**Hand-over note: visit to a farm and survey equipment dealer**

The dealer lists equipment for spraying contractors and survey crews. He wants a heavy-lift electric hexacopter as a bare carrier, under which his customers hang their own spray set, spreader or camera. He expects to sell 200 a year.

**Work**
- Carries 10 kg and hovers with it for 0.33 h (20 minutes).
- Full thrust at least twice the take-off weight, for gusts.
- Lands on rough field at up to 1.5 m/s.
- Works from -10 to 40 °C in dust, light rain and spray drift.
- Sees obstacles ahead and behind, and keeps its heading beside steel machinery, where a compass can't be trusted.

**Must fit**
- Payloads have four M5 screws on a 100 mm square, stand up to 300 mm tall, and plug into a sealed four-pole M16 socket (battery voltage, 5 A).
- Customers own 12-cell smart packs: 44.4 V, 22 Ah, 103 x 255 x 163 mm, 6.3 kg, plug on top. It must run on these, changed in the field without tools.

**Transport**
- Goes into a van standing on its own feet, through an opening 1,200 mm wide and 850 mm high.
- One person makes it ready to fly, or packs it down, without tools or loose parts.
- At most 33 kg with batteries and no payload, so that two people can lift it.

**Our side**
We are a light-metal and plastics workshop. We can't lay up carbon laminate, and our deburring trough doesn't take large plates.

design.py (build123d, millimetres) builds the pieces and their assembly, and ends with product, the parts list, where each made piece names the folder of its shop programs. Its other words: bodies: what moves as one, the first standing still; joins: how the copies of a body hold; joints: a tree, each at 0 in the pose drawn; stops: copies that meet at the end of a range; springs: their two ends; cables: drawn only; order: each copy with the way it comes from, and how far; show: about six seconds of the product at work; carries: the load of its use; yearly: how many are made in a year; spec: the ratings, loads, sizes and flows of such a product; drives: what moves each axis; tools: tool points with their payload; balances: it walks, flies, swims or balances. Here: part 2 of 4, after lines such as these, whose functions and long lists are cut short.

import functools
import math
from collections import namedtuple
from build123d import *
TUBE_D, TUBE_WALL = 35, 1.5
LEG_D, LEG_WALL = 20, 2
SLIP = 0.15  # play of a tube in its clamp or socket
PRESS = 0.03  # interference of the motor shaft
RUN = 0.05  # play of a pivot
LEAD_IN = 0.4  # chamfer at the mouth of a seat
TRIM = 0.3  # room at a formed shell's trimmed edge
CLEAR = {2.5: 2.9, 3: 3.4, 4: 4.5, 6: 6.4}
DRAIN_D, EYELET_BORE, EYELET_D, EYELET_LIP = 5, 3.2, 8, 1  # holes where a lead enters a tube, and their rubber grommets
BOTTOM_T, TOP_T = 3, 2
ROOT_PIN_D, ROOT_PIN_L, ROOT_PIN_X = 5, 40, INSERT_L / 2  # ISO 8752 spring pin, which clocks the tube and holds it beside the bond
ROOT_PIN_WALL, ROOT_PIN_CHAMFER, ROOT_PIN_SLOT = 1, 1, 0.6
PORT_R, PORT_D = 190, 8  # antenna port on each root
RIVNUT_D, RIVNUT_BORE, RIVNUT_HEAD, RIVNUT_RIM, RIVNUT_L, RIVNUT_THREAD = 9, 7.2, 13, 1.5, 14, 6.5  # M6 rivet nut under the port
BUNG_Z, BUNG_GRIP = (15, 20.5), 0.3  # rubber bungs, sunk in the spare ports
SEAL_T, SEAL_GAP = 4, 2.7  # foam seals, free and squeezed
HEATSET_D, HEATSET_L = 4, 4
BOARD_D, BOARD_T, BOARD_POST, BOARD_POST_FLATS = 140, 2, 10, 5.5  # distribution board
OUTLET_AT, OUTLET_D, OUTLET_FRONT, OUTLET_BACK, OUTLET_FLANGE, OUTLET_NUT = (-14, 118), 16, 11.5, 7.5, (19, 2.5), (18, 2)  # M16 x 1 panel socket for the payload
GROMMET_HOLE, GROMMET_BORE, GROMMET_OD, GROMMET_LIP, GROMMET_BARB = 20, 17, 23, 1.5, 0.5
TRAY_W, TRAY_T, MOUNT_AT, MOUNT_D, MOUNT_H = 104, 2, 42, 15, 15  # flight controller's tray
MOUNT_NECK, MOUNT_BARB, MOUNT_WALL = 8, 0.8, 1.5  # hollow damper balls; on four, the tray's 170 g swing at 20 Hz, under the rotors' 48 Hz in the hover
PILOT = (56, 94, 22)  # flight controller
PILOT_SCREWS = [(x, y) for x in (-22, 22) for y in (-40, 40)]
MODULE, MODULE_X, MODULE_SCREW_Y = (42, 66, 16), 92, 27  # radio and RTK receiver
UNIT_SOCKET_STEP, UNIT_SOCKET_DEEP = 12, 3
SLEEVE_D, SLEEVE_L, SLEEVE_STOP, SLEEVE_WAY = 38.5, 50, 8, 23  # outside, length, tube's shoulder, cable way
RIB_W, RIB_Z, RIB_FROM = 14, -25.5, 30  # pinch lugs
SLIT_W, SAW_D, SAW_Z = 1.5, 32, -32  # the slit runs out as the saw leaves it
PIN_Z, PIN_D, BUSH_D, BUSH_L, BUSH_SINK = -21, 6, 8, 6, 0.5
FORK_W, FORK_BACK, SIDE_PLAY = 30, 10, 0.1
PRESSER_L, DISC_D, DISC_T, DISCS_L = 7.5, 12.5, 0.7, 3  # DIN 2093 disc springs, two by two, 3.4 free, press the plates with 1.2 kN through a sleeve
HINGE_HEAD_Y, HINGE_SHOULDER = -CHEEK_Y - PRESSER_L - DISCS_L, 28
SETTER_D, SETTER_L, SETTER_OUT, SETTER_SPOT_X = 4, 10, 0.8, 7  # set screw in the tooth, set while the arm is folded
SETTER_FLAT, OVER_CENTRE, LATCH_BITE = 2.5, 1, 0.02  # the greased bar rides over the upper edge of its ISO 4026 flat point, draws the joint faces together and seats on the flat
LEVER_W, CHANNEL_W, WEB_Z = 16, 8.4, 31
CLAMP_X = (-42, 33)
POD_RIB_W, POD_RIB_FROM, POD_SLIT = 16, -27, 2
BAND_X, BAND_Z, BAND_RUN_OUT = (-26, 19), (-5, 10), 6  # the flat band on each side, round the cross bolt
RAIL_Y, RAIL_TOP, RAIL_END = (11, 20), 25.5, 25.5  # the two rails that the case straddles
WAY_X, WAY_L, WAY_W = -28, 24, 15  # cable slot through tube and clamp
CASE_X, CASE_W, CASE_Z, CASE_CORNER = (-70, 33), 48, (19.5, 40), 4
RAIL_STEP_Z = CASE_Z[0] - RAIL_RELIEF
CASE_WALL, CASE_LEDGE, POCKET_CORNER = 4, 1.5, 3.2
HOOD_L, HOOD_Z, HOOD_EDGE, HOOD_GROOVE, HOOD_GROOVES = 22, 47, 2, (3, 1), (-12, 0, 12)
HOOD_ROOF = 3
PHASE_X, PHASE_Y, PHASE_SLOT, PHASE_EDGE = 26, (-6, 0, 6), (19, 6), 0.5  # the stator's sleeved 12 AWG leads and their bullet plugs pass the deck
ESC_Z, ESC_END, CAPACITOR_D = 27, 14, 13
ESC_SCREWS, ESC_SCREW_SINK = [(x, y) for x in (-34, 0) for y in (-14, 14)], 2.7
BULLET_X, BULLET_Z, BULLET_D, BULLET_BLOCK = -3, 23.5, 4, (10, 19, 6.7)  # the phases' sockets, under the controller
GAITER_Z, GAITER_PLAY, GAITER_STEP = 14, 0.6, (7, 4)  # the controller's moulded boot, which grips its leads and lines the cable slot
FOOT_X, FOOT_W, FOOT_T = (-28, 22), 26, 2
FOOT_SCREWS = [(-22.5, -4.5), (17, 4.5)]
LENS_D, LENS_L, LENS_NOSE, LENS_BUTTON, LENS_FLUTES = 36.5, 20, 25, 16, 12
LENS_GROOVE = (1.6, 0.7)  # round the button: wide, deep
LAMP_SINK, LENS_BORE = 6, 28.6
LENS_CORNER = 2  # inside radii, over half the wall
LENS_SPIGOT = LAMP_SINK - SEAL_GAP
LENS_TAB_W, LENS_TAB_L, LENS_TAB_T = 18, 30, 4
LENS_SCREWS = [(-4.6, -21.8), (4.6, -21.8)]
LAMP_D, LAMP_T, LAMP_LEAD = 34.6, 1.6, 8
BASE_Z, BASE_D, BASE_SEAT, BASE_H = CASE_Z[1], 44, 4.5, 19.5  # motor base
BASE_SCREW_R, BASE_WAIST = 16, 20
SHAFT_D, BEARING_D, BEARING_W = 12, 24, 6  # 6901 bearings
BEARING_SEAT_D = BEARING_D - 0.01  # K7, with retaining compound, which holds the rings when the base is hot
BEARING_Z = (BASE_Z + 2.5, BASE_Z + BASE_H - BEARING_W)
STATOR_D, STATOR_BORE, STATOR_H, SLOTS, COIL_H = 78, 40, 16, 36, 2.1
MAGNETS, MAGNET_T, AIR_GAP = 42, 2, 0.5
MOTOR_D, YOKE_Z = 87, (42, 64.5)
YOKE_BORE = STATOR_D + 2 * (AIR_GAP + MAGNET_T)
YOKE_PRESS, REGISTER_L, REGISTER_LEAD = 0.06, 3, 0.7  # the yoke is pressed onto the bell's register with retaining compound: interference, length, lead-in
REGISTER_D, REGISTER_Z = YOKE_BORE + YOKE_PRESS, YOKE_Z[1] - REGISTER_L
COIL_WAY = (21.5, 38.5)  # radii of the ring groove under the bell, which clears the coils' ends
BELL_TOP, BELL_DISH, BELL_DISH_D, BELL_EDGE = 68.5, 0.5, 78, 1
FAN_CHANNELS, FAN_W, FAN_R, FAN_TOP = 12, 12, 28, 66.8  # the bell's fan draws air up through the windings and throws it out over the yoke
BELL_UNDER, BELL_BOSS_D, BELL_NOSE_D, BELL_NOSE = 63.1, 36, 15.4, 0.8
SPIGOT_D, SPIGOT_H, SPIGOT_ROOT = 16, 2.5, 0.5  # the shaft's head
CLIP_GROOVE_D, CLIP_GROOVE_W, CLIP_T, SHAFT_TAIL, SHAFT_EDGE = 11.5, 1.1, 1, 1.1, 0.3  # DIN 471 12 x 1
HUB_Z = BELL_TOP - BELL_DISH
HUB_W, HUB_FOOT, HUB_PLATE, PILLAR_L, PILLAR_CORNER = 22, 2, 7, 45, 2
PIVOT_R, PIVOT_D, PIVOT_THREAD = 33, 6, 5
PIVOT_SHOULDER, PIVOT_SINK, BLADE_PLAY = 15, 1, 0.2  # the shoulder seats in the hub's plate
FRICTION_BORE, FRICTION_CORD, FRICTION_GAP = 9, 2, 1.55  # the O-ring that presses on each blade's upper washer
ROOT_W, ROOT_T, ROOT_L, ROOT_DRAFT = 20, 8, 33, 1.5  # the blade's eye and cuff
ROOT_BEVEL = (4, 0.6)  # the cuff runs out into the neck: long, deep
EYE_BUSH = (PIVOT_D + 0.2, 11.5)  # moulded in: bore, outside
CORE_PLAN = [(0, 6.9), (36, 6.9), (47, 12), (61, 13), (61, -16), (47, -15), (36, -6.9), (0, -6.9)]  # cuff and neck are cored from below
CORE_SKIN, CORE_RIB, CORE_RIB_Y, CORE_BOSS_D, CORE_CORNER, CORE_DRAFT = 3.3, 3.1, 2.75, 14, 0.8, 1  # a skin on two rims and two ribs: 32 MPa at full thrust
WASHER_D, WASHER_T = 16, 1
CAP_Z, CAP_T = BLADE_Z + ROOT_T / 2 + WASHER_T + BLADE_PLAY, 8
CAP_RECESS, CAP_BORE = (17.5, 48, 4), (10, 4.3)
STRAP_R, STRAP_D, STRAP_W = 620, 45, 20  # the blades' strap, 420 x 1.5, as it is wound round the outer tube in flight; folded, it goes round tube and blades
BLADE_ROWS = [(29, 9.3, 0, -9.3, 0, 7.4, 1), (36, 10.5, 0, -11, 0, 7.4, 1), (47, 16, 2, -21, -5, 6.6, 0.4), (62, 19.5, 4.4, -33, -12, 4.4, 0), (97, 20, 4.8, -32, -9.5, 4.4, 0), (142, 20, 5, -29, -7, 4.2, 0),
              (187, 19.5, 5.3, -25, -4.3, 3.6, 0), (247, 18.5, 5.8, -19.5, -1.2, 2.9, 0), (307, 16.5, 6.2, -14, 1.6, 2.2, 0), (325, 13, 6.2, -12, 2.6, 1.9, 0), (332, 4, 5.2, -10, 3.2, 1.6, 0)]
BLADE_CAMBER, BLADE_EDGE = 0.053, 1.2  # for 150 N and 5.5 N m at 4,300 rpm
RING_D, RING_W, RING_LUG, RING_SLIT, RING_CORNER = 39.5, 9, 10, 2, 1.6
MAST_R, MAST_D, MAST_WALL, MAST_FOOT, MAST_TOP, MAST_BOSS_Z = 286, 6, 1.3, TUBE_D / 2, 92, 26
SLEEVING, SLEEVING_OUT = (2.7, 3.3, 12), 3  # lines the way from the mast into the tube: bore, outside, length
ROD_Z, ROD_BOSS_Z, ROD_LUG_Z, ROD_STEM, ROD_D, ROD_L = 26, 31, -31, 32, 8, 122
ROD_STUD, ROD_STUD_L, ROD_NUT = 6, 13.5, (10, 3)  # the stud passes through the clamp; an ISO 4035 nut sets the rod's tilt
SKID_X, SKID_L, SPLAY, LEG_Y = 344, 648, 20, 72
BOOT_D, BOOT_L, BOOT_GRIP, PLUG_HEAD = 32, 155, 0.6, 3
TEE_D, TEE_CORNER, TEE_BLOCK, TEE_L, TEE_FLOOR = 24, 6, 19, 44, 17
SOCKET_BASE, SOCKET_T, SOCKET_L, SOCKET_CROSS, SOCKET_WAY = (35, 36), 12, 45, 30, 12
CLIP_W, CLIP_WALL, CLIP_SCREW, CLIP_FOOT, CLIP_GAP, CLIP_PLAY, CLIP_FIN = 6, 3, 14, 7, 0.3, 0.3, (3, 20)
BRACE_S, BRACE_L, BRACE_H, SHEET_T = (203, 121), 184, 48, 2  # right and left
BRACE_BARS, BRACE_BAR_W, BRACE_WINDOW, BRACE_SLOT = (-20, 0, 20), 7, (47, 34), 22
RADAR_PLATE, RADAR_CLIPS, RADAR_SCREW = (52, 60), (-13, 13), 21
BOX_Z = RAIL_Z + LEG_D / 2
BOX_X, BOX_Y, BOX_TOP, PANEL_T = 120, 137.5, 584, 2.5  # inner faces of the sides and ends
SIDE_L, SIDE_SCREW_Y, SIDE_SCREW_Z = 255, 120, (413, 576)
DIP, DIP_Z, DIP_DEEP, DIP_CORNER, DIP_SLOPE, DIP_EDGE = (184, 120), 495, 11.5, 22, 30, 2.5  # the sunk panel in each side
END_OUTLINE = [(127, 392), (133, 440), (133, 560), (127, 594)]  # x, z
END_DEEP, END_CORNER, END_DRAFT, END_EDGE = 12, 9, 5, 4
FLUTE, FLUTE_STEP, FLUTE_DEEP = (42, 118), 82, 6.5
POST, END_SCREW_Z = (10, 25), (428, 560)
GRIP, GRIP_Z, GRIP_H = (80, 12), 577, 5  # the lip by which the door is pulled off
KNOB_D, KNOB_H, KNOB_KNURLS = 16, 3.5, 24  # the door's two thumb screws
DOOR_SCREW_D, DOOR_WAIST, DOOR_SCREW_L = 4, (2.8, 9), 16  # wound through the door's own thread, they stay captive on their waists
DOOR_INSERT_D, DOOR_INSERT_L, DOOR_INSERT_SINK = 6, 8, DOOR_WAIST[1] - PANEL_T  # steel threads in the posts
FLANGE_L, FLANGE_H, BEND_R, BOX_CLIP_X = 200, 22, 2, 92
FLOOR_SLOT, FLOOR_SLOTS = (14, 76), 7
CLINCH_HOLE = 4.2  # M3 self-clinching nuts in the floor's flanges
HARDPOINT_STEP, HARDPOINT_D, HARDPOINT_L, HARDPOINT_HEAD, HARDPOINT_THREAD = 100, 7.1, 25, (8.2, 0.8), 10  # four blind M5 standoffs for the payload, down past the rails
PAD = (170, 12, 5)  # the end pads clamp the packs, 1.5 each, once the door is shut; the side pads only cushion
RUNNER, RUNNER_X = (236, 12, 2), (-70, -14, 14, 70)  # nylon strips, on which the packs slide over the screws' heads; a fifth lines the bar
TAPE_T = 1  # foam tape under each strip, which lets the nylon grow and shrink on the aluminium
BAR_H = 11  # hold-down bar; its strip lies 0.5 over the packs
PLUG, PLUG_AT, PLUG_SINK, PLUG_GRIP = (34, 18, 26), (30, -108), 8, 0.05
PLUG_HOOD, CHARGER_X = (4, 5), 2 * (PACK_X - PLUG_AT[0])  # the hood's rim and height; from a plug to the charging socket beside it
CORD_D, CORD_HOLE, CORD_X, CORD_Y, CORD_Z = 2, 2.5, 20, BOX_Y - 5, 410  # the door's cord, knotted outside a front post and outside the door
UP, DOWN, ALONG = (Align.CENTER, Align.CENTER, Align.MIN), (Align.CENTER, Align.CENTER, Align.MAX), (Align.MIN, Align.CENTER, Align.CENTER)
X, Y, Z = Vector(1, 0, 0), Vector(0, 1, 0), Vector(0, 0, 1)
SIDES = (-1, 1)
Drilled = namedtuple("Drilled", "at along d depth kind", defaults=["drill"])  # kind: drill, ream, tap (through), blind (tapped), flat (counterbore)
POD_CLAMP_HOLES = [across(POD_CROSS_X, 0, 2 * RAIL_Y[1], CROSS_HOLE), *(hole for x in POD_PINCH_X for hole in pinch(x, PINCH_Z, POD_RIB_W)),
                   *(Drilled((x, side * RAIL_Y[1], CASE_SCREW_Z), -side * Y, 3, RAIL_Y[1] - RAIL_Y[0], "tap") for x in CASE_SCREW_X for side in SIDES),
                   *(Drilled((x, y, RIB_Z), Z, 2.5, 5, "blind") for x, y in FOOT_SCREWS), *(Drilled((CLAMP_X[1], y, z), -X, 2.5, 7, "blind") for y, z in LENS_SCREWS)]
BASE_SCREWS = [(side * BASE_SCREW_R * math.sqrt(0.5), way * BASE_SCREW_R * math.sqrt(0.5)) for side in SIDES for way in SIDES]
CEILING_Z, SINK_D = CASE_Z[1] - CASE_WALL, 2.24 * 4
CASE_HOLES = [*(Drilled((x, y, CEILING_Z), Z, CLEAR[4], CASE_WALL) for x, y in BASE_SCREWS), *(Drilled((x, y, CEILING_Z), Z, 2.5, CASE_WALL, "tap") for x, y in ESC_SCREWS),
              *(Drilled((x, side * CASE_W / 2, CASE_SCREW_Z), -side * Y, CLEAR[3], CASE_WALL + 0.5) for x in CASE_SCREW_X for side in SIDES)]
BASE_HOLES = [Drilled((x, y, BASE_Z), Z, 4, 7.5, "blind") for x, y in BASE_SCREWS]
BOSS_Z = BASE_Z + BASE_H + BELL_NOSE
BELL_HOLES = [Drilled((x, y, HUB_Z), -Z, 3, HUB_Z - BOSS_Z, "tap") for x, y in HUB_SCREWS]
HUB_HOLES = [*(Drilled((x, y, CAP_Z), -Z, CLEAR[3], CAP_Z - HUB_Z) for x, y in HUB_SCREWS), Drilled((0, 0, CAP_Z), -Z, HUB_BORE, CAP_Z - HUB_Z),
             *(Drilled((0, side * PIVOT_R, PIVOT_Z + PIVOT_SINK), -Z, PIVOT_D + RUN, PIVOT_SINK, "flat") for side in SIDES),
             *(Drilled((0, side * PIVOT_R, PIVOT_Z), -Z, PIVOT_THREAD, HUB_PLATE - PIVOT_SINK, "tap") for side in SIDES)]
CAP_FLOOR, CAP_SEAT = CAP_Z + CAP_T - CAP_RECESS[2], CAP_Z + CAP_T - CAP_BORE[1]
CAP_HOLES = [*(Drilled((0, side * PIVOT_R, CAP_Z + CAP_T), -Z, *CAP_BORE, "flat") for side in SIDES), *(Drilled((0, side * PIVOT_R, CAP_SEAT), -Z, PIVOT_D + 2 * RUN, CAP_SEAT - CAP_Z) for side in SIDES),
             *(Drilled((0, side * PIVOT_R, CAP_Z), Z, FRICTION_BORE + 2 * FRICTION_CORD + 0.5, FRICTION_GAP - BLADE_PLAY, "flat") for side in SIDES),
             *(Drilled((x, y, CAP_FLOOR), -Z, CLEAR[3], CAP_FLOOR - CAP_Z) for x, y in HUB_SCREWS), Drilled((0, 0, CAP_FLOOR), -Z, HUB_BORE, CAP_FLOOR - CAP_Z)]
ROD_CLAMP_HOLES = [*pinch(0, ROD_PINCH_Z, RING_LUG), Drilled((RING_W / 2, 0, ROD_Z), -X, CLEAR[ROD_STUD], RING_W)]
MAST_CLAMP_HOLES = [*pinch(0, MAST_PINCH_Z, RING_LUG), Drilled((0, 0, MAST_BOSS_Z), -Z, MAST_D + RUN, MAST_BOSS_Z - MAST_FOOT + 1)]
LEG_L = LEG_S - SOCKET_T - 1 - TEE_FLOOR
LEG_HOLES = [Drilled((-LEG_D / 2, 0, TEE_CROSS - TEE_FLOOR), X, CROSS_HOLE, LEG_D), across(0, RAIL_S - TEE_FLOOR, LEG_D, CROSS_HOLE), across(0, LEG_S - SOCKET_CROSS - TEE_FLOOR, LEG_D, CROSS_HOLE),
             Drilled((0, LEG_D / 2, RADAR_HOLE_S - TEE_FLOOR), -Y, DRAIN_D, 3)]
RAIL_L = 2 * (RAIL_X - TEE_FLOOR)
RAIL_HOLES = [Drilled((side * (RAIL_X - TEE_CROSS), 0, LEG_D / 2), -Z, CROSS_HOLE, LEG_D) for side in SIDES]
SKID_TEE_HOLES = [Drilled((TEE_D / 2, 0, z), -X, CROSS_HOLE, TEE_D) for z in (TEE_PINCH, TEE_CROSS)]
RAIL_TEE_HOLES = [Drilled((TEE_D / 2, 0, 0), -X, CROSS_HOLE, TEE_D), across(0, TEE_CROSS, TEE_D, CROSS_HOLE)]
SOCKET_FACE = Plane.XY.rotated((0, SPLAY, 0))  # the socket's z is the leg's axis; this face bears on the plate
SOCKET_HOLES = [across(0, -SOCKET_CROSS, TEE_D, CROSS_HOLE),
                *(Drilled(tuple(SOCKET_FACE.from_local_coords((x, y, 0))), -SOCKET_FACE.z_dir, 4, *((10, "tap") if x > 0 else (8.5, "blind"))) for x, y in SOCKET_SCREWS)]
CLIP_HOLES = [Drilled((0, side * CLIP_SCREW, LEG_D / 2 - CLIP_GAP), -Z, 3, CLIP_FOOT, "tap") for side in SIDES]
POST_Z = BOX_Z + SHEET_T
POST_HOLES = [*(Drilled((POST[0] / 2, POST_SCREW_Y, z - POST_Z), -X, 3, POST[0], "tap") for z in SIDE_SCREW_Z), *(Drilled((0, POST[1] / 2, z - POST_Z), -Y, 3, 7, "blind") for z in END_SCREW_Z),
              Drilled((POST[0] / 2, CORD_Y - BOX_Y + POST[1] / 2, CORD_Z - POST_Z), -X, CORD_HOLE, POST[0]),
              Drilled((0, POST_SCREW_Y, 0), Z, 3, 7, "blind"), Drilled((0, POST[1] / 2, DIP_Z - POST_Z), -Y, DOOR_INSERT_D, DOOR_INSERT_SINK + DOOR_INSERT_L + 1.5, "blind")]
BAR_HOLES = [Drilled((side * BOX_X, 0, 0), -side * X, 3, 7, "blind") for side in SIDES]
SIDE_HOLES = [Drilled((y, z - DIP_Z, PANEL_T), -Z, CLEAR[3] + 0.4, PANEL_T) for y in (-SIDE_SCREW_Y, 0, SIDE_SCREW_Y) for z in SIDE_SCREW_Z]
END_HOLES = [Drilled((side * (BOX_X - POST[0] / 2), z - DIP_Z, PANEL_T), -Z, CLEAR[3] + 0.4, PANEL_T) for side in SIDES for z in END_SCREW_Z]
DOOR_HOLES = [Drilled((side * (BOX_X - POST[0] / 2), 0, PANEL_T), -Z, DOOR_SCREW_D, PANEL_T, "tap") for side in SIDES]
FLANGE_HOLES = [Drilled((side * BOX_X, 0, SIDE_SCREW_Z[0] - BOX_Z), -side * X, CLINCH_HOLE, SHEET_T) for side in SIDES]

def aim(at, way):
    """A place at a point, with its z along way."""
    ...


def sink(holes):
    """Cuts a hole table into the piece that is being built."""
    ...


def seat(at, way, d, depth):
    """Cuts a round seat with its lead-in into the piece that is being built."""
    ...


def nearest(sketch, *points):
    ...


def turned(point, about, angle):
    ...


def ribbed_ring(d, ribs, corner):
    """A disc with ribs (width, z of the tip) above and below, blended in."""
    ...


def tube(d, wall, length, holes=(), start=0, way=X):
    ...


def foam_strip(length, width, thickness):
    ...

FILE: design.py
# ---------------------------------------------------------------- pod
def pod_clamp_section(bore):
    (y0, y1), (low, high) = RAIL_Y, BAND_Z
    with BuildSketch() as section:
        add(ribbed_ring(SLEEVE_D, [(POD_RIB_W, RIB_Z)], 0.8))
        Polygon((y0, 10), (y1 - 6, 10), (y1, CASE_Z[0]), (y1, RAIL_TOP), (y0, RAIL_TOP), align=None)
        Polygon((-y0, 10), (-y0, RAIL_TOP), (-y1, RAIL_TOP), (-y1, CASE_Z[0]), (6 - y1, 10), align=None)
        Polygon((-y1, low), (2.5 - y1, low - 2), (y1 - 2.5, low - 2), (y1, low), (y1, high), (y1 - 5, high + 2), (5 - y1, high + 2), (-y1, high), align=None)
        Circle(bore / 2, mode=Mode.SUBTRACT)
    return section.sketch


BAND_CUTS = [[(x, side * (SLEEVE_D / 2 + 0.05 + BAND_RUN_OUT)) for x in (end + way * 2 * BAND_RUN_OUT, stop)] for side in SIDES for way, end, stop in zip(SIDES, CLAMP_X, BAND_X)]


def make_pod_clamp():
    with BuildPart() as clamp:
        extrude(Plane.YZ.offset(CLAMP_X[0]) * pod_clamp_section(TUBE_D + SLIP), amount=CLAMP_X[1] - CLAMP_X[0], dir=X)
        with BuildSketch(Plane.XY.offset(BAND_Z[1] + 1)):
            for (x0, y), (x1, _) in BAND_CUTS:
                with Locations(((x0 + x1) / 2, y)):
                    SlotCenterToCenter(abs(x1 - x0), 2 * BAND_RUN_OUT)
        extrude(amount=-SLEEVE_D, mode=Mode.SUBTRACT)
        with Locations((RAIL_END, 0, RAIL_STEP_Z)):
            Box(20, 50, 10, align=(Align.MIN, Align.CENTER, Align.MIN), mode=Mode.SUBTRACT)
        with Locations((POD_RIB_FROM, 0, -SLEEVE_D / 2)):
            Box(20, 50, 10, align=(Align.MAX, Align.CENTER, Align.MAX), mode=Mode.SUBTRACT)
        with BuildSketch():
            with Locations((WAY_X, 0)):
                SlotOverall(WAY_L, WAY_W)
        extrude(amount=RAIL_TOP, mode=Mode.SUBTRACT)
        seat((CLAMP_X[1], 0, 0), -X, TUBE_D + SLIP, LENS_SPIGOT)
        Box(100, POD_SLIT, 30, align=DOWN, mode=Mode.SUBTRACT)
        sink(POD_CLAMP_HOLES)
    return clamp.part


CASE_L, CASE_MID, HOOD_X = CASE_X[1] - CASE_X[0], sum(CASE_X) / 2, CASE_X[0] + HOOD_L / 2
POCKET = (CASE_L - 6, 2 * RAIL_Y[1] + SLIP)


def make_controller_case():
    with BuildPart() as case:
        with BuildSketch(Plane.XY.offset(CASE_Z[0])):
            with Locations((CASE_MID, 0)):
                RectangleRounded(CASE_L, CASE_W, CASE_CORNER)
        extrude(amount=CASE_Z[1] - CASE_Z[0])
        with BuildSketch(Plane.XY.offset(CASE_Z[1])):
            with Locations((HOOD_X, 0)):
                RectangleRounded(HOOD_L, CASE_W, CASE_CORNER)
        extrude(amount=HOOD_Z - CASE_Z[1])
        chamfer(case.edges().group_by(Axis.Z)[-1], HOOD_EDGE)
        with Locations(*[(HOOD_X, y, HOOD_Z) for y in HOOD_GROOVES]):
            Box(HOOD_L + 2, *HOOD_GROOVE, align=DOWN, mode=Mode.SUBTRACT)
        narrow = POCKET[1] - 2 * CASE_LEDGE
        for x, length, width, top in ((CASE_MID, *POCKET, RAIL_TOP), (CASE_MID, POCKET[0], narrow, CEILING_Z), (HOOD_X, HOOD_L - 6, narrow, HOOD_Z - HOOD_ROOF)):
            with BuildSketch(Plane.XY.offset(top)):
                with Locations((x, 0)):
                    RectangleRounded(length, width, POCKET_CORNER)
            extrude(amount=-30, mode=Mode.SUBTRACT)
        with BuildSketch(Plane.XY.offset(CEILING_Z)):
            with Locations((PHASE_X, 0)):
                SlotOverall(*PHASE_SLOT, rotation=90)
        extrude(amount=CASE_WALL, mode=Mode.SUBTRACT)
        chamfer(case.faces().filter_by(Plane.XY).filter_by_position(Axis.Z, CASE_Z[1], CASE_Z[1])[0].inner_wires()[0].edges(), PHASE_EDGE)
        sink(CASE_HOLES)
        with Locations(*[(x, y, CEILING_Z) for x, y in BASE_SCREWS]):
            Cone(SINK_D / 2, 0, SINK_D / 2, align=UP, mode=Mode.SUBTRACT)
    return case.part


def make_foot_plate():
    with BuildPart() as plate:
        with BuildSketch():
            with Locations((sum(FOOT_X) / 2, 0)):
                RectangleRounded(FOOT_X[1] - FOOT_X[0], FOOT_W, 3)
                SlotOverall(24, 12, mode=Mode.SUBTRACT)
            with Locations(*FOOT_SCREWS):
                Circle(CLEAR[2.5] / 2, mode=Mode.SUBTRACT)
        extrude(amount=FOOT_T)
    return plate.part


LENS_INSIDE = [(LENS_BORE / 2, -LENS_SPIGOT), (LENS_BORE / 2 - 0.5, 10.5), (LENS_NOSE / 2 - 2, LENS_L - 4.5), (0, LENS_L - 3.5)]


def lens_hollow():
    with BuildPart() as hollow:
        with BuildSketch(Plane.XZ) as half:
            Polygon((0, -LENS_SPIGOT), *LENS_INSIDE, align=None)
            fillet(nearest(half, *LENS_INSIDE[1:3]), LENS_CORNER)
        revolve(axis=Axis.Z)
    return hollow.part


def make_lens():
    r, button, nose, (wide, deep) = LENS_D / 2, LENS_BUTTON / 2, LENS_L - 2, LENS_GROOVE
    outside = [(0, LENS_L), (button - 1, LENS_L - 0.4), (button + 0.3, nose - deep), (button + wide - 0.2, nose - deep), (button + wide, nose), (LENS_NOSE / 2, nose), (r - 1.2, 12), (r, 0),
               (LAMP_D / 2 + 0.1, 0), (LAMP_D / 2, -LENS_SPIGOT)]
    with BuildPart() as lens:
        with BuildSketch():
            with Locations((0, -LENS_BORE / 2 - 1)):
                RectangleRounded(LENS_TAB_W, LENS_TAB_L - LENS_BORE / 2 - 1, 2, align=(Align.CENTER, Align.MAX))
        extrude(amount=LENS_TAB_T, taper=2)
        with BuildSketch(Plane.XZ):
            Polygon((0, -LENS_SPIGOT), *outside, align=None)
        revolve(axis=Axis.Z)
        add(lens_hollow(), mode=Mode.SUBTRACT)
        with Locations((0, 0, LENS_TAB_T + 1)), PolarLocations(r + 0.8, LENS_FLUTES, 180 / LENS_FLUTES):
            Cone(2, 4, LENS_L, align=UP, mode=Mode.SUBTRACT)  # flutes
        sink([Drilled((x, y, 0), Z, CLEAR[2.5], LENS_TAB_T) for x, y in LENS_SCREWS])
    return lens.part


def make_lens_seal():
    return tube(LAMP_D, (LAMP_D - LENS_BORE) / 2, SEAL_T, way=Z)


def make_lamp_board():
    with BuildPart() as board:
        Cylinder(LAMP_D / 2, LAMP_T, align=UP)
    return board.part


def turned_piece(profile, holes=()):
    with BuildPart() as piece:
        with BuildSketch(Plane.XZ):
            Polygon(*profile, align=None)
        revolve(axis=Axis.Z)
        sink(holes)
    return piece.part


BASE_TOP, SEAT_R = BASE_Z + BASE_H, (STATOR_BORE - RUN) / 2
BASE_OUTSIDE = [(SEAT_R - LEAD_IN, BASE_TOP), (SEAT_R, BASE_TOP - LEAD_IN), (SEAT_R, BASE_Z + BASE_SEAT), (BASE_D / 2, BASE_Z + BASE_SEAT), (BASE_D / 2, BASE_Z)]
BASE_LOWER_BORE = [(BEARING_SEAT_D / 2 + LEAD_IN, BASE_Z), (BEARING_SEAT_D / 2, BASE_Z + LEAD_IN), (BEARING_SEAT_D / 2, BEARING_Z[0] + BEARING_W), (BASE_WAIST / 2, BEARING_Z[0] + BEARING_W)]
BASE_UPPER_BORE = [(BEARING_SEAT_D / 2 + LEAD_IN, BASE_TOP), (BEARING_SEAT_D / 2, BASE_TOP - LEAD_IN), (BEARING_SEAT_D / 2, BEARING_Z[1]), (BASE_WAIST / 2, BEARING_Z[1])]
BELL_BORE = SHAFT_D - PRESS
BELL_BELOW = [(BELL_NOSE_D / 2, BASE_TOP), (BELL_NOSE_D / 2, BOSS_Z), (BELL_BOSS_D / 2, BOSS_Z), (BELL_BOSS_D / 2, REGISTER_Z), (REGISTER_D / 2 - LEAD_IN, REGISTER_Z),
              (REGISTER_D / 2, REGISTER_Z + REGISTER_LEAD), (REGISTER_D / 2, YOKE_Z[1]), (MOTOR_D / 2 - LEAD_IN, YOKE_Z[1]), (MOTOR_D / 2, YOKE_Z[1] + LEAD_IN)]
BELL_RIM = [(MOTOR_D / 2, BELL_TOP - BELL_EDGE), (MOTOR_D / 2 - BELL_EDGE, BELL_TOP)]
BELL_ABOVE = [(BELL_DISH_D / 2 + BELL_DISH, BELL_TOP), (BELL_DISH_D / 2, HUB_Z), (BELL_BORE / 2 + LEAD_IN, HUB_Z), (BELL_BORE / 2, HUB_Z - LEAD_IN)]
GROOVE_Z = BEARING_Z[0] - CLIP_GROOVE_W
SHAFT_END = GROOVE_Z - SHAFT_TAIL


def make_motor_base():
    return turned_piece([*BASE_OUTSIDE, *BASE_LOWER_BORE, *BASE_UPPER_BORE[::-1]], BASE_HOLES)


def make_motor_bell():
    with BuildPart() as bell:
        add(turned_piece([(BELL_BORE / 2, BASE_TOP), *BELL_BELOW, *BELL_RIM, *BELL_ABOVE], BELL_HOLES))
        with BuildSketch(Plane.XY.offset(BELL_UNDER)):
            Circle(COIL_WAY[1])
            Circle(COIL_WAY[0], mode=Mode.SUBTRACT)
        extrude(amount=REGISTER_Z - BELL_UNDER, mode=Mode.SUBTRACT)
        with BuildSketch(Plane.XY.offset(FAN_TOP)):
            with PolarLocations(FAN_R + MOTOR_D / 8, FAN_CHANNELS):
                SlotCenterToCenter(MOTOR_D / 4, FAN_W)
        extrude(amount=BOSS_Z - FAN_TOP, mode=Mode.SUBTRACT)
    return bell.part


def make_motor_shaft():
    r, head = SHAFT_D / 2, HUB_Z + SPIGOT_H
    with BuildPart() as shaft:
        with BuildSketch(Plane.XZ) as half:
            Polygon((0, SHAFT_END), (r - SHAFT_EDGE, SHAFT_END), (r, SHAFT_END + SHAFT_EDGE), (r, GROOVE_Z), (CLIP_GROOVE_D / 2, GROOVE_Z), (CLIP_GROOVE_D / 2, BEARING_Z[0]), (r, BEARING_Z[0]),
                    (r, HUB_Z), (SPIGOT_D / 2, HUB_Z), (SPIGOT_D / 2, head - LEAD_IN), (SPIGOT_D / 2 - LEAD_IN, head), (0, head), align=None)
            fillet(nearest(half, (r, HUB_Z)), SPIGOT_ROOT)
        revolve(axis=Axis.Z)
    return shaft.part


def make_propeller_hub():
    with BuildPart() as hub:
        with BuildSketch(Plane.XY.offset(HUB_Z)):
            RectangleRounded(HUB_W, PILLAR_L, PILLAR_CORNER)
        extrude(amount=CAP_Z - HUB_Z)
        with BuildSketch(Plane.XY.offset(HUB_Z + HUB_FOOT)):
            SlotCenterToCenter(2 * PIVOT_R, HUB_W, rotation=90)
        extrude(amount=HUB_PLATE)
        seat((0, 0, HUB_Z), Z, SPIGOT_D + RUN, SPIGOT_H + 0.5)
        sink(HUB_HOLES)
    return hub.part


def make_hub_cap():
    with BuildPart() as cap:
        with BuildSketch(Plane.XY.offset(CAP_Z)):
            SlotCenterToCenter(2 * PIVOT_R, HUB_W, rotation=90)
        extrude(amount=CAP_T)
        with BuildSketch(Plane.XY.offset(CAP_FLOOR)):
            RectangleRounded(*CAP_RECESS[:2], 7)
        extrude(amount=CAP_T, mode=Mode.SUBTRACT)
        sink(CAP_HOLES)
    return cap.part


def blade_skin(row, side, hand):
    """Upper (side 1) or lower face of one blade section, from leading to trailing edge."""
    x, lead_y, lead_z, trail_y, trail_z, thickness, full = row
    camber = BLADE_CAMBER * (lead_y - trail_y) * (1 - full)
    points = []
    for k in range(11):
        c = (1 - math.cos(math.pi * k / 10)) / 2
        aerofoil = (thickness - BLADE_EDGE) * 1.3 * math.sqrt(c) * (1 - c) + BLADE_EDGE / 2 * (4 * c * (1 - c)) ** 0.1
        half = (1 - full) * aerofoil + full * thickness / 2 * (4 * c * (1 - c)) ** 0.2
        points.append(Vector(x, hand * (lead_y + (trail_y - lead_y) * c), lead_z + (trail_z - lead_z) * c + 4 * camber * c * (1 - c) + side * half))
    return Edge.make_spline(points, parameters=list(range(11)))


def blade_root():
    (long, deep), top = ROOT_BEVEL, ROOT_T / 2
    with BuildPart() as root:
        with BuildSketch():
            Circle(ROOT_W / 2)
            Rectangle(ROOT_L, ROOT_W, align=(Align.MIN, Align.CENTER))
        extrude(amount=top, taper=ROOT_DRAFT)
        with BuildSketch(Plane.XZ):
            Polygon((ROOT_L - long, top), (ROOT_L, top - deep), (ROOT_L, top), align=None)
        extrude(amount=ROOT_W, both=True, mode=Mode.SUBTRACT)
        mirror(about=Plane.XY)
        Cylinder(EYE_BUSH[1] / 2, ROOT_T, mode=Mode.SUBTRACT)
    return root.part


def solid_blade(hand):
    return Solid.make_loft([Wire([blade_skin(row, side, hand) for side in SIDES]) for row in BLADE_ROWS], ruled=True) + blade_root()


def blade_cores(hand):
    """Three pockets, whose floors follow the upper face."""
    with BuildPart() as cores:
        with BuildSketch(Plane.XY.offset(-ROOT_T - CORE_SKIN)) as plan:
            Polygon(*((x, hand * y) for x, y in CORE_PLAN[::-hand]), align=None)
            Circle(CORE_BOSS_D / 2, mode=Mode.SUBTRACT)
            with GridLocations(0, 2 * CORE_RIB_Y, 1, 2):
                Rectangle(4 * ROOT_L, CORE_RIB, mode=Mode.SUBTRACT)
            fillet(plan.vertices(), CORE_CORNER)
        extrude(amount=2 * ROOT_T, taper=CORE_DRAFT)
        add(Pos(0, 0, -CORE_SKIN) * solid_blade(hand), mode=Mode.INTERSECT)
    return cores.part


def blade(hand):
    """Along +x from its pivot; hand 1 turns anticlockwise, seen from above."""
    with BuildPart() as piece:
        add(solid_blade(hand))
        add(blade_cores(hand), mode=Mode.SUBTRACT)
    return piece.part


def make_anticlockwise_blade():
    return blade(1)


def make_clockwise_blade():
    with BuildPart() as piece:
        add(blade(1))
        mirror(about=Plane.XZ, mode=Mode.REPLACE)
    return piece.part


# ---------------------------------------------------------------- antenna clamps
def ring_clamp(boss_z, lug_z, holes):
    with BuildPart() as clamp:
        with BuildSketch(Plane.YZ):
            add(ribbed_ring(RING_D, [(RING_LUG, boss_z), (RING_LUG, lug_z)], RING_CORNER))
            Rectangle(RING_SLIT, 40, align=(Align.CENTER, Align.MAX), mode=Mode.SUBTRACT)
        extrude(amount=RING_W / 2, both=True)
        seat((RING_W / 2, 0, 0), -X, TUBE_D + SLIP, RING_W)
        sink(holes)
    return clamp.part


def make_antenna_clamp():
    return ring_clamp(ROD_BOSS_Z, ROD_LUG_Z, ROD_CLAMP_HOLES)


def make_mast_clamp():
    return ring_clamp(MAST_BOSS_Z, RIB_Z - 0.5, MAST_CLAMP_HOLES)

def make_mast():
    return tube(MAST_D, MAST_WALL, MAST_TOP - MAST_FOOT, way=Z)


# ---------------------------------------------------------------- landing gear
def make_leg():
    return tube(LEG_D, LEG_WALL, LEG_L, LEG_HOLES, way=Z)


def make_rail():
    return tube(LEG_D, LEG_WALL, RAIL_L, RAIL_HOLES, start=-RAIL_L / 2)


SKID_TUBE_L = SKID_L - 2 * PLUG_HEAD


def make_skid():
    return tube(LEG_D, LEG_WALL, SKID_TUBE_L, start=-SKID_TUBE_L / 2, way=Y)


def make_skid_sleeve():
    return tube(BOOT_D, (BOOT_D - LEG_D + BOOT_GRIP) / 2, BOOT_L, way=Z)


def make_leg_socket():
    with BuildPart() as socket:
        with BuildSketch(Plane.XY.offset(-SOCKET_T)):
            RectangleRounded(*SOCKET_BASE, 4)
        extrude(amount=2 * SOCKET_T)
        split(bisect_by=SOCKET_FACE, keep=Keep.BOTTOM)
        with Locations((0, 0, -SOCKET_T)):
            Cylinder(TEE_D / 2, SOCKET_L - SOCKET_T, align=DOWN)
        seat((0, 0, -SOCKET_L), Z, LEG_D + SLIP, SOCKET_L - SOCKET_T - 1)
        Cylinder(SOCKET_WAY / 2, 2 * SOCKET_L, mode=Mode.SUBTRACT)
        sink(SOCKET_HOLES)
    return socket.part


def tee(lean, holes):
    """A stem along z for one tube's end, on a ring about y, leaning by lean, for the tube that runs through."""
    ring = Plane.XZ.rotated((lean, 0, 0))
    with BuildPart() as piece:
        with BuildSketch(Plane.XY.offset(TEE_BLOCK)):
            RectangleRounded(TEE_D, TEE_D, TEE_CORNER)
        extrude(amount=-TEE_L)
        with BuildSketch(ring):
            Circle(TEE_D / 2)
            Rectangle(TEE_D, TEE_L, align=(Align.CENTER, Align.MIN))
        extrude(amount=TEE_L, both=True, mode=Mode.INTERSECT)
        with Locations((0, 0, TEE_BLOCK)):
            Cylinder(TEE_D / 2, TEE_L - TEE_BLOCK, align=UP)
        seat((0, 0, TEE_L), -Z, LEG_D + SLIP, TEE_L - TEE_FLOOR)
        with Locations(ring.location):
            Cylinder((LEG_D + SLIP) / 2, 2 * TEE_L, mode=Mode.SUBTRACT)
        sink(holes)
    return piece.part


def make_skid_tee():
    with BuildPart() as piece:
        add(tee(0, SKID_TEE_HOLES))
        Box(SLIT_W, 2 * TEE_D, TEE_L, align=UP, mode=Mode.SUBTRACT)  # the lower bolt pinches the skid across this slit
    return piece.part


def make_rail_tee():
    return tee(SPLAY, RAIL_TEE_HOLES)


def tube_clip_section():
    top = LEG_D / 2 - CLIP_GAP
    with BuildSketch() as section:
        Circle(LEG_D / 2 + CLIP_WALL)
        with Locations((0, top / 2)):
            Rectangle(LEG_D + 2 * CLIP_WALL, top)
        with Locations((0, top)):
            Rectangle(2 * CLIP_SCREW + 7, CLIP_FOOT, align=(Align.CENTER, Align.MAX))
            Rectangle(50, 10, align=(Align.CENTER, Align.MIN), mode=Mode.SUBTRACT)
        RectangleRounded(*CLIP_FIN, 1, align=(Align.CENTER, Align.MAX))
        with Locations((0, (LEG_D + CLIP_PLAY) / 2)):
            SlotCenterToCenter(LEG_D, LEG_D + CLIP_PLAY, rotation=90, mode=Mode.SUBTRACT)
    return section.sketch


def make_tube_clip():
    with BuildPart() as clip:
        extrude(Plane.YZ.offset(-CLIP_W / 2) * tube_clip_section(), amount=CLIP_W, dir=X)
        sink(CLIP_HOLES)
    return clip.part


def make_leg_brace():
    step = BRACE_BARS[1] - BRACE_BARS[0]
    with BuildPart() as brace:
        with BuildSketch():
            RectangleRounded(BRACE_L, BRACE_H, 3)
            RectangleRounded(*BRACE_WINDOW, 5, mode=Mode.SUBTRACT)
            with GridLocations(2 * LEG_Y, step, 2, 2):
                RectangleRounded(BRACE_SLOT + 4, step - BRACE_BAR_W - 1, 4, mode=Mode.SUBTRACT)
            with GridLocations(2 * LEG_Y, step, 2, 3), GridLocations(2 * CLIP_SCREW, 1, 2, 1):
                Circle(CLEAR[3] / 2, mode=Mode.SUBTRACT)
        extrude(amount=SHEET_T)
    return brace.part


RADAR_SCREWS = [(side * RADAR_SCREW, -side * RADAR_SCREW) for side in SIDES]
RADAR_CLIP_SCREWS = [turned((side * CLIP_SCREW, s), (0, 0), -SPLAY) for s in RADAR_CLIPS for side in SIDES]


def make_radar_plate():
    with BuildPart() as plate:
        with BuildSketch():
            RectangleRounded(*RADAR_PLATE, 3)
            with Locations(*RADAR_SCREWS, *RADAR_CLIP_SCREWS):
                Circle(CLEAR[3] / 2, mode=Mode.SUBTRACT)
        extrude(amount=SHEET_T)
    return plate.part


# ---------------------------------------------------------------- battery box
FLOOR_CLIPS = [(side * BOX_CLIP_X, way * LEG_Y) for way in SIDES for side in SIDES]
FLOOR_POSTS = [(side * (BOX_X - POST[0] / 2), way * SIDE_SCREW_Y) for way in SIDES for side in SIDES]
HARDPOINTS = [(side * HARDPOINT_STEP / 2, way * HARDPOINT_STEP / 2) for way in SIDES for side in SIDES]
FLOOR_RELIEF = 8  # the flanges stand back from the posts


def box_floor_plan(half):
    """The floor in the flat, with its flanges out to half."""
    root = BOX_X - SHEET_T - BEND_R - SHEET_T
    with BuildSketch() as plan:
        RectangleRounded(2 * BOX_X, SIDE_L, 2)
        with GridLocations(2 * BOX_X, 1, 2, 1):
            RectangleRounded(2 * (BOX_X - root), FLANGE_L + FLOOR_RELIEF, 1.5, mode=Mode.SUBTRACT)
        Rectangle(2 * half, FLANGE_L)
        with GridLocations(2 * FLOOR_SLOT[0], 1, FLOOR_SLOTS, 1):
            SlotOverall(*FLOOR_SLOT[::-1], rotation=90, mode=Mode.SUBTRACT)
        with Locations(*FLOOR_POSTS, *[(x, y + side * CLIP_SCREW) for x, y in FLOOR_CLIPS for side in SIDES]):
            Circle(CLEAR[3] / 2, mode=Mode.SUBTRACT)
        with Locations(*HARDPOINTS):
            Circle(HARDPOINT_D / 2, mode=Mode.SUBTRACT)
    return plan.sketch


def make_box_floor():
    flat = BOX_X - SHEET_T - BEND_R
    with BuildPart() as floor:
        with BuildSketch(Plane.XZ) as section:
            RectangleRounded(2 * BOX_X, 3 * FLANGE_H, BEND_R + SHEET_T, align=(Align.CENTER, Align.MIN))
            with Locations((0, SHEET_T)):
                RectangleRounded(2 * (BOX_X - SHEET_T), 3 * FLANGE_H, BEND_R, align=(Align.CENTER, Align.MIN), mode=Mode.SUBTRACT)
            Rectangle(2 * BOX_X, 2 * FLANGE_H, mode=Mode.INTERSECT)
            Rectangle(2 * flat, 2 * FLANGE_H, mode=Mode.SUBTRACT)
        extrude(amount=FLANGE_L / 2, both=True)
        extrude(box_floor_plan(flat), amount=SHEET_T, dir=Z)
        sink(FLANGE_HOLES)
    return floor.part


def make_box_post():
    with BuildPart() as post:
        Box(*POST, BOX_TOP - POST_Z, align=UP)
        sink(POST_HOLES)
    return post.part


def make_pack_runner():
    with BuildPart() as runner:
        Box(*RUNNER, align=UP)
    return runner.part


def make_runner_tape():
    with BuildPart() as tape:
        Box(*RUNNER[:2], TAPE_T, align=UP)
    return tape.part


def make_hold_down_bar():
    with BuildPart() as bar:
        Box(2 * BOX_X, PAD[1], BAR_H)
        sink(BAR_HOLES)
    return bar.part


def dent(size, corner, deep, lift):
    """A formed hollow under a face at z = lift, with sloping walls; lift 0 is the tool's, PANEL_T the sheet's far side."""
    slope = math.radians(DIP_SLOPE)
    grow = (PANEL_T - lift) * math.tan(math.pi / 4 - slope / 2)
    with BuildPart() as hollow:
        for z in (lift - deep, lift + 1):
            out = grow - (lift - z) * math.tan(slope)
            with BuildSketch(Plane.XY.offset(z)):
                RectangleRounded(size[0] + 2 * out, size[1] + 2 * out, corner + out)
        loft()
        fillet(hollow.faces().sort_by(Axis.Z)[0].edges(), DIP_EDGE + PANEL_T - lift)
    return hollow.part


def dent_rims(body):
    return [edge for rim in body.faces().sort_by(Axis.Z)[-1].inner_wires() for edge in rim.edges()]


def side_body(lift, margin=0):
    """What lies under the side panel's inner (lift 0) or outer face."""
    with BuildPart() as body:
        with Locations((0, (BOX_Z + TRIM + BOX_TOP) / 2 - DIP_Z, lift)):
            Box(SIDE_L + margin, BOX_TOP - BOX_Z - TRIM + margin, DIP_DEEP + 6 + lift, align=DOWN)
        add(dent(DIP, DIP_CORNER, DIP_DEEP, lift), mode=Mode.SUBTRACT)
        fillet(dent_rims(body), DIP_EDGE + lift)
    return body.part


def make_box_side():
    with BuildPart() as side:
        add(side_body(PANEL_T))
        add(side_body(0, 10), mode=Mode.SUBTRACT)
        sink(SIDE_HOLES)
    return side.part


def end_body(lift):
    """What lies under the end panel's inner (lift 0) or outer face."""
    corners = [(x, z - DIP_Z) for x, z in END_OUTLINE]
    with BuildSketch() as plan:
        Polygon(*corners, *[(-x, z) for x, z in corners[::-1]], align=None)
        fillet(plan.vertices(), END_CORNER)
        if not lift:
            offset(amount=-PANEL_T)
    with BuildPart() as body:
        extrude(Plane.XY.offset(PANEL_T - END_DEEP) * plan.sketch, amount=END_DEEP - PANEL_T + lift, dir=Z, taper=END_DRAFT)
        fillet(body.faces().sort_by(Axis.Z)[-1].edges(), END_EDGE - PANEL_T + lift)
        with GridLocations(FLUTE_STEP, 1, 3, 1):
            add(dent(FLUTE, FLUTE[0] / 2 - 4, FLUTE_DEEP, lift), mode=Mode.SUBTRACT)
        fillet(dent_rims(body), DIP_EDGE + lift)
    return body.part


def make_box_end():
    with BuildPart() as end:
        add(end_body(PANEL_T))
        add(end_body(0), mode=Mode.SUBTRACT)
        sink(END_HOLES)
    return end.part


def door_body(lift):
    """An end panel with the grip raised on it."""
    with BuildPart() as body:
        add(end_body(lift))
        with Locations(Pos(0, GRIP_Z - DIP_Z, PANEL_T) * Rot(180, 0, 0)):
            add(dent(GRIP, GRIP[1] / 2 - 0.2, GRIP_H, PANEL_T - lift))
        face = body.faces().filter_by(Plane.XY).filter_by_position(Axis.Z, lift - 0.1, lift + 0.1).sort_by(SortBy.AREA)[-1]
        fillet(face.inner_wires().sort_by(Axis.Y)[-1].edges(), DIP_EDGE + PANEL_T - lift)
    return body.part


def make_box_door():
    with BuildPart() as door:
        add(door_body(PANEL_T))
        add(door_body(0), mode=Mode.SUBTRACT)
        sink([*DOOR_HOLES, Drilled((CORD_X, CORD_Z - DIP_Z, PANEL_T), -Z, CORD_HOLE, PANEL_T)])
    return door.part


def make_battery_pad():
    return foam_strip(*PAD)


def make_plug_hood():
    rim, high = PLUG_HOOD
    with BuildPart() as hood:
        with BuildSketch():
            with Locations((CHARGER_X / 2, 0)):
                RectangleRounded(CHARGER_X + PLUG[0] + 2 * rim, PLUG[1] + 2 * rim, 4 + rim)
            RectangleRounded(PLUG[0] + 2 * RUN, PLUG[1] + 2 * RUN, 4 + RUN, mode=Mode.SUBTRACT)
        extrude(amount=high)
        with Locations((CHARGER_X, 0, 0)):
            Box(PLUG[0] - 8, PLUG[1] - 6 + PLUG_GRIP, PLUG_SINK, align=DOWN)  # the tongue stops the charging socket
    return hood.part


# ---------------------------------------------------------------- bought parts
CAP_HEAD, BUTTON_HEAD = {2.5: 4.5, 3: 5.5, 4: 7}, {2.5: (4.7, 1.3), 3: (5.7, 1.65), 4: (7.6, 2.2)}
KEY = {2.5: 1.5, 3: 2, 4: 2.5}


def screw(head, d, shank):
    """Turned from its outline, with a hexagon socket."""
    top = max(z for _, z in head)
    with BuildPart() as piece:
        add(turned_piece([(0, top), *head, *shank, (0, shank[-1][1])]))
        with BuildSketch(Plane.XY.offset(top)):
            RegularPolygon(KEY[d] / 2, 6, major_radius=False)
        extrude(amount=-0.35 * d, mode=Mode.SUBTRACT)
    return piece.part


def threaded(d, length):
    return [(d / 2, 0.12 * d - length), (0.38 * d, -length)]


def make_cap_screw(d, length):
    r = CAP_HEAD[d] / 2
    return screw([(r - 0.1 * d, d), (r, 0.9 * d), (r, 0), (d / 2, 0)], d, threaded(d, length))


def make_button_screw(d, length):
    across_head, high = BUTTON_HEAD[d]
    return screw([(0.23 * across_head, high), (0.44 * across_head, 0.45 * high), (across_head / 2, 0.15 * high), (across_head / 2, 0), (d / 2, 0)], d, threaded(d, length))


def make_base_screw():
    return screw([(SINK_D / 2, 0), (2, 2 - SINK_D / 2)], 4, threaded(4, 10))


HINGE_SCREW_L = FORK_W / 2 - HINGE_HEAD_Y


def make_hinge_screw():
    return screw([(3.9, 2), (4.25, 1.6), (4.25, 0), (PIN_D / 2 - 0.015, 0), (PIN_D / 2 - 0.015, -HINGE_SHOULDER), (2.5, -HINGE_SHOULDER)], 4, threaded(5, HINGE_SCREW_L))


def make_hinge_spring():
    bore, rim, cone = PIN_D / 2 + 0.1, DISC_D / 2, DISCS_L / 2 - 2 * DISC_T
    return turned_piece([(bore, 0), (rim, cone), (rim, DISCS_L - cone), (bore, DISCS_L), (bore, DISCS_L / 2 + cone), (rim - 0.3, DISCS_L / 2), (bore, DISCS_L / 2 - cone)])


def make_pressure_sleeve():
    return ring(PIN_D + 0.02, BUSH_D, PRESSER_L)


def make_root_pin():
    with BuildPart() as pin:
        with Locations((0, 0, -ROOT_PIN_L / 2)):
            Cylinder(ROOT_PIN_D / 2, ROOT_PIN_L)
            chamfer(pin.edges().filter_by(GeomType.CIRCLE), ROOT_PIN_CHAMFER, 0.5 * ROOT_PIN_WALL)
            Cylinder(ROOT_PIN_D / 2 - ROOT_PIN_WALL, ROOT_PIN_L, mode=Mode.SUBTRACT)
        with Locations((0, -ROOT_PIN_D / 2, -ROOT_PIN_L / 2)):
            Box(ROOT_PIN_SLOT, ROOT_PIN_D, ROOT_PIN_L, mode=Mode.SUBTRACT)
    return pin.part


def make_door_screw():
    waist, long = DOOR_WAIST
    with BuildPart() as knob:
        add(turned_piece([(0, KNOB_H), (KNOB_D / 2 - 0.5, KNOB_H), (KNOB_D / 2, KNOB_H - 0.5), (KNOB_D / 2, 0), (waist / 2, 0), (waist / 2, -long), (DOOR_SCREW_D / 2, -long),
                          *threaded(DOOR_SCREW_D, DOOR_SCREW_L), (0, -DOOR_SCREW_L)]))
        with PolarLocations(KNOB_D / 2, KNOB_KNURLS):
            Box(0.6, 0.6, KNOB_H, rotation=(0, 0, 45), align=UP, mode=Mode.SUBTRACT)
    return knob.part


def make_door_insert():
    return ring(DOOR_SCREW_D, DOOR_INSERT_D, DOOR_INSERT_L, -DOOR_INSERT_L)


def make_payload_post():  # its head is pressed flush with the floor
    r, (head, high), end = HARDPOINT_D / 2, HARDPOINT_HEAD, -HARDPOINT_L
    return turned_piece([(0, high), (head / 2, high), (head / 2, 0), (r, 0), (r, end + LEAD_IN), (r - LEAD_IN, end), (0, end)], [Drilled((0, 0, end), Z, 5, HARDPOINT_THREAD, "blind")])


def thin_nut(d, flats, high):
    with BuildPart() as nut:
        Cylinder(0.59 * flats, high, align=UP)
        chamfer(nut.edges().filter_by(GeomType.CIRCLE), min(0.08 * flats, high / 3))
        with BuildSketch():
            RegularPolygon(flats / 2, 6, major_radius=False)
            Circle(d / 2, mode=Mode.SUBTRACT)
        extrude(amount=high, mode=Mode.INTERSECT)
    return nut.part


def make_antenna_nut():
    return thin_nut(ROD_STUD, *ROD_NUT)


def make_payload_nut():
    return thin_nut(OUTLET_D, *OUTLET_NUT)


def make_payload_socket():
    r, (flange, thick) = OUTLET_D / 2, OUTLET_FLANGE
    with BuildPart() as outlet:
        add(turned_piece([(0, OUTLET_BACK), (r, OUTLET_BACK), (r, thick), (flange / 2, thick), (flange / 2, 0), (r, 0), (r, LEAD_IN - OUTLET_FRONT), (r - LEAD_IN, -OUTLET_FRONT), (0, -OUTLET_FRONT)]))
        with Locations((0, 0, -OUTLET_FRONT)), PolarLocations(r / 2, 4):
            Cylinder(0.8, OUTLET_FRONT / 2, align=UP, mode=Mode.SUBTRACT)  # the contacts
    return outlet.part


def make_blade_screw():
    r = PIVOT_D / 2 - 0.015
    return screw([(4.1, 3), (4.5, 2.6), (4.5, 0), (r, 0), (r, -PIVOT_SHOULDER), (PIVOT_THREAD / 2, -PIVOT_SHOULDER)], 4, threaded(PIVOT_THREAD, PIVOT_SHOULDER + HUB_PLATE - PIVOT_SINK))


def make_latch_setter():
    r = SETTER_D / 2
    with BuildPart() as setter:
        Cylinder(r, SETTER_L, align=DOWN)
        chamfer(setter.edges().sort_by(Axis.Z)[0], r - SETTER_FLAT / 2)
        with BuildSketch():
            RegularPolygon(KEY[3] / 2, 6, major_radius=False)
        extrude(amount=-r, mode=Mode.SUBTRACT)
    return setter.part


def make_clinch_nut():
    return turned_piece([(1.5, 1.5), (3.15, 1.5), (3.15, 0), (CLINCH_HOLE / 2, 0), (CLINCH_HOLE / 2, -0.9), (1.5, -0.9)])


def make_lock_nut():
    with BuildPart() as nut:
        with BuildSketch():
            RegularPolygon(2.75, 6, major_radius=False)
        extrude(amount=2.4)
        Cylinder(2.5, 4, align=UP)
        Cylinder(1.5, 4, align=UP, mode=Mode.SUBTRACT)
    return nut.part


def make_dowel(d):
    return turned_piece([(0, 0), (0.4 * d, 0), (d / 2, 0.1 * d), (d / 2, LEVER_W - 0.1 * d), (0.4 * d, LEVER_W), (0, LEVER_W)])


def ring(bore, outside, height, z=0):
    return turned_piece([(bore / 2, z), (outside / 2, z), (outside / 2, z + height), (bore / 2, z + height)])


def make_hinge_bush():
    return ring(PIN_D, BUSH_D, BUSH_L)


def make_rivet_nut():
    r, bore = RIVNUT_D / 2 - 0.05, RIVNUT_BORE / 2
    return turned_piece([(bore, RIVNUT_RIM), (RIVNUT_HEAD / 2, RIVNUT_RIM), (RIVNUT_HEAD / 2, 0), (r, 0), (r, -RIVNUT_L), (3, -RIVNUT_L), (3, RIVNUT_THREAD - RIVNUT_L), (bore, RIVNUT_THREAD - RIVNUT_L)])


def make_bearing_inner_ring():
    return ring(SHAFT_D, 15.8, BEARING_W)


def make_bearing_outer_ring():
    r, seal, lip = BEARING_D / 2, 10.2, 8
    return turned_piece([(lip, 0.3), (seal, 0.3), (seal, 0), (r, 0), (r, BEARING_W), (seal, BEARING_W), (seal, BEARING_W - 0.3), (lip, BEARING_W - 0.3)])


def make_circlip():
    inner = CLIP_GROOVE_D / 2
    with BuildPart() as clip:
        with BuildSketch():
            with Locations((0, 0.36)):
                Circle(inner + 1.44)
            with GridLocations(6.7, 1, 2, 1), Locations((0, -0.6 * inner)):
                Rectangle(3.4, inner + 3.3, align=(Align.CENTER, Align.MAX))
            Circle(inner + 3.3, mode=Mode.INTERSECT)
            Circle(inner, mode=Mode.SUBTRACT)
            Rectangle(3.3, 3 * inner, align=(Align.CENTER, Align.MAX), mode=Mode.SUBTRACT)
        extrude(amount=CLIP_T)
    return clip.part


STATOR_Z, COIL_R = BASE_Z + BASE_SEAT, (25, 37)


def make_stator():
    with BuildPart() as stator:
        with BuildSketch(Plane.XY.offset(STATOR_Z)):
            Circle(STATOR_D / 2)
            Circle(STATOR_BORE / 2, mode=Mode.SUBTRACT)
            with PolarLocations(STATOR_D / 2, SLOTS, 180 / SLOTS):
                Rectangle(STATOR_D - 2 * COIL_R[0], 0.8, mode=Mode.SUBTRACT)
        extrude(amount=STATOR_H)
        with BuildSketch(Plane.XY.offset(STATOR_Z - COIL_H)):
            with PolarLocations(sum(COIL_R) / 2, SLOTS):
                Rectangle(COIL_R[1] - COIL_R[0], 3.4)  # a coil on each tooth
        extrude(amount=STATOR_H + 2 * COIL_H)
    return stator.part


def make_magnet_ring():
    with BuildPart() as rotor:
        add(ring(YOKE_BORE, MOTOR_D, YOKE_Z[1] - YOKE_Z[0], YOKE_Z[0]))
        with BuildSketch(Plane.XY.offset(STATOR_Z)):
            with PolarLocations(STATOR_D / 2 + AIR_GAP, MAGNETS):
                Rectangle(MAGNET_T + 0.3, 4.8, align=(Align.MIN, Align.CENTER))
        extrude(amount=STATOR_H)
    return rotor.part


def make_speed_controller():
    start = CASE_MID - POCKET[0] / 2 + 0.5
    with BuildPart() as unit:
        with BuildSketch(Plane.XY.offset(ESC_Z)):
            with Locations(((start + ESC_END) / 2, 0)):
                RectangleRounded(ESC_END - start, POCKET[1] - 2 * CASE_LEDGE - 1, 4)
        extrude(amount=CEILING_Z - ESC_Z)
        with Locations(aim((HOOD_X, 0, CEILING_Z), Y)):
            Cylinder(CAPACITOR_D / 2, 30)
        with BuildSketch(Plane.XY.offset(GAITER_Z)):
            with Locations((WAY_X, 0)):
                SlotOverall(WAY_L - GAITER_PLAY, WAY_W - GAITER_PLAY)
        extrude(amount=ESC_Z - GAITER_Z)
        with Locations((BULLET_X, 0, ESC_Z)):
            Box(*BULLET_BLOCK, align=(Align.MAX, Align.CENTER, Align.MAX))
        sink([Drilled((BULLET_X, y, BULLET_Z), -X, BULLET_D + 0.6, BULLET_BLOCK[0] - 2) for y in PHASE_Y])
        sink([Drilled((x, y, ESC_Z), Z, d, depth) for x, y in ESC_SCREWS for d, depth in ((CLEAR[2.5], CEILING_Z - ESC_Z), (BUTTON_HEAD[2.5][0] + 0.6, ESC_SCREW_SINK))])
    return unit.part


def make_blade_bush():
    return ring(*EYE_BUSH, ROOT_T, -ROOT_T / 2)


def make_blade_washer():
    return ring(PIVOT_D + 0.4, WASHER_D, WASHER_T)


def make_friction_ring():
    with BuildPart() as rubber:
        Torus((FRICTION_BORE + FRICTION_CORD) / 2, FRICTION_CORD / 2)
    return rubber.part


def make_blade_strap():
    return ring(TUBE_D + 2 * RUN, STRAP_D, STRAP_W)


def make_heat_set_insert():
    return ring(3, HEATSET_D, HEATSET_L, -HEATSET_L)


def make_board_post():
    with BuildPart() as post:
        Cylinder(0.59 * BOARD_POST_FLATS, BOARD_POST, align=UP)
        chamfer(post.edges().filter_by(GeomType.CIRCLE), 0.08 * BOARD_POST_FLATS)
        with BuildSketch():
            RegularPolygon(BOARD_POST_FLATS / 2, 6, major_radius=False, rotation=30)
            Circle(1.5, mode=Mode.SUBTRACT)
        extrude(amount=BOARD_POST, mode=Mode.INTERSECT)
    return post.part


def make_grommet():
    bore, hole, lip = GROMMET_BORE / 2, GROMMET_HOLE / 2, GROMMET_OD / 2
    nose, top = -2 * GROMMET_LIP, BOTTOM_T + GROMMET_LIP
    with BuildPart() as bush:
        add(turned_piece([(bore, nose), (hole - GROMMET_BARB, nose), (hole + GROMMET_BARB, 0), (hole, 0), (hole, BOTTOM_T), (lip, BOTTOM_T), (lip, top), (bore, top)]))
        with Locations((0, 0, BOTTOM_T)), PolarLocations(hole, 6):
            Box(6, 2, 2 * top, align=DOWN, mode=Mode.SUBTRACT)  # leaves six springy fingers
    return bush.part


def make_lead_grommet():
    bore, hole, lip, inside = EYELET_BORE / 2, DRAIN_D / 2, EYELET_D / 2, -LEG_WALL - 0.5
    return turned_piece([(bore, EYELET_LIP), (lip, EYELET_LIP), (lip, 0), (hole, 0), (hole, inside), (hole + GROMMET_BARB, inside), (hole - 0.3, inside - EYELET_LIP), (bore, inside - EYELET_LIP)])


def make_lead_sleeving():
    return ring(*SLEEVING)


def make_rubber_mount():
    r, neck, bore = MOUNT_D / 2, MOUNT_NECK / 2, MOUNT_NECK / 2 - MOUNT_WALL
    below = [(bore, -TOP_T - 2), (neck - 0.5, -TOP_T - 2), (neck + MOUNT_BARB, -TOP_T), (neck, -TOP_T), (neck, 0), (neck + 1.5, 0), (neck + 1.5, 1.5)]
    above = [(x, MOUNT_H - z) for x, z in below[::-1]]
    with BuildPart() as mount:
        with BuildSketch(Plane.XZ):
            with BuildLine():
                Polyline((bore, 1.5), *below)
                ThreePointArc(below[-1], (r, MOUNT_H / 2), above[0])
                Polyline(*above, (bore, MOUNT_H - 1.5))
                ThreePointArc((bore, MOUNT_H - 1.5), (r - MOUNT_WALL, MOUNT_H / 2), (bore, 1.5))
            make_face()
        revolve(axis=Axis.Z)
    return mount.part


def make_port_bung():
    (low, top), head, stem = BUNG_Z, (PORT_D + BUNG_GRIP) / 2, (RIVNUT_BORE + BUNG_GRIP) / 2
    return turned_piece([(0, top - 1), (head - 1, top), (head, top), (head, STUD_Z[1]), (stem, STUD_Z[1]), (stem, low + 1), (stem - 0.6, low), (0, low)])


def cased_unit(size, screws, sockets):
    """A box with tapped holes underneath and a row of sockets in each end."""
    with BuildPart() as unit:
        Box(*size, align=UP)
        fillet(unit.edges().filter_by(Axis.Z), 3)
        chamfer(unit.edges().group_by(Axis.Z)[-1], 1.5)
        with Locations((0, 0, size[2] / 2)), GridLocations(UNIT_SOCKET_STEP, size[1], sockets, 2):
            Box(9, 2 * UNIT_SOCKET_DEEP, 5, mode=Mode.SUBTRACT)
        sink([Drilled((x, y, 0), Z, 3, 5) for x, y in screws])
    return unit.part


UNIT_SCREWS = [(0, way * MODULE_SCREW_Y) for way in SIDES]


def make_flight_controller():
    return cased_unit(PILOT, PILOT_SCREWS, 3)


def make_module():
    return cased_unit(MODULE, UNIT_SCREWS, 3)
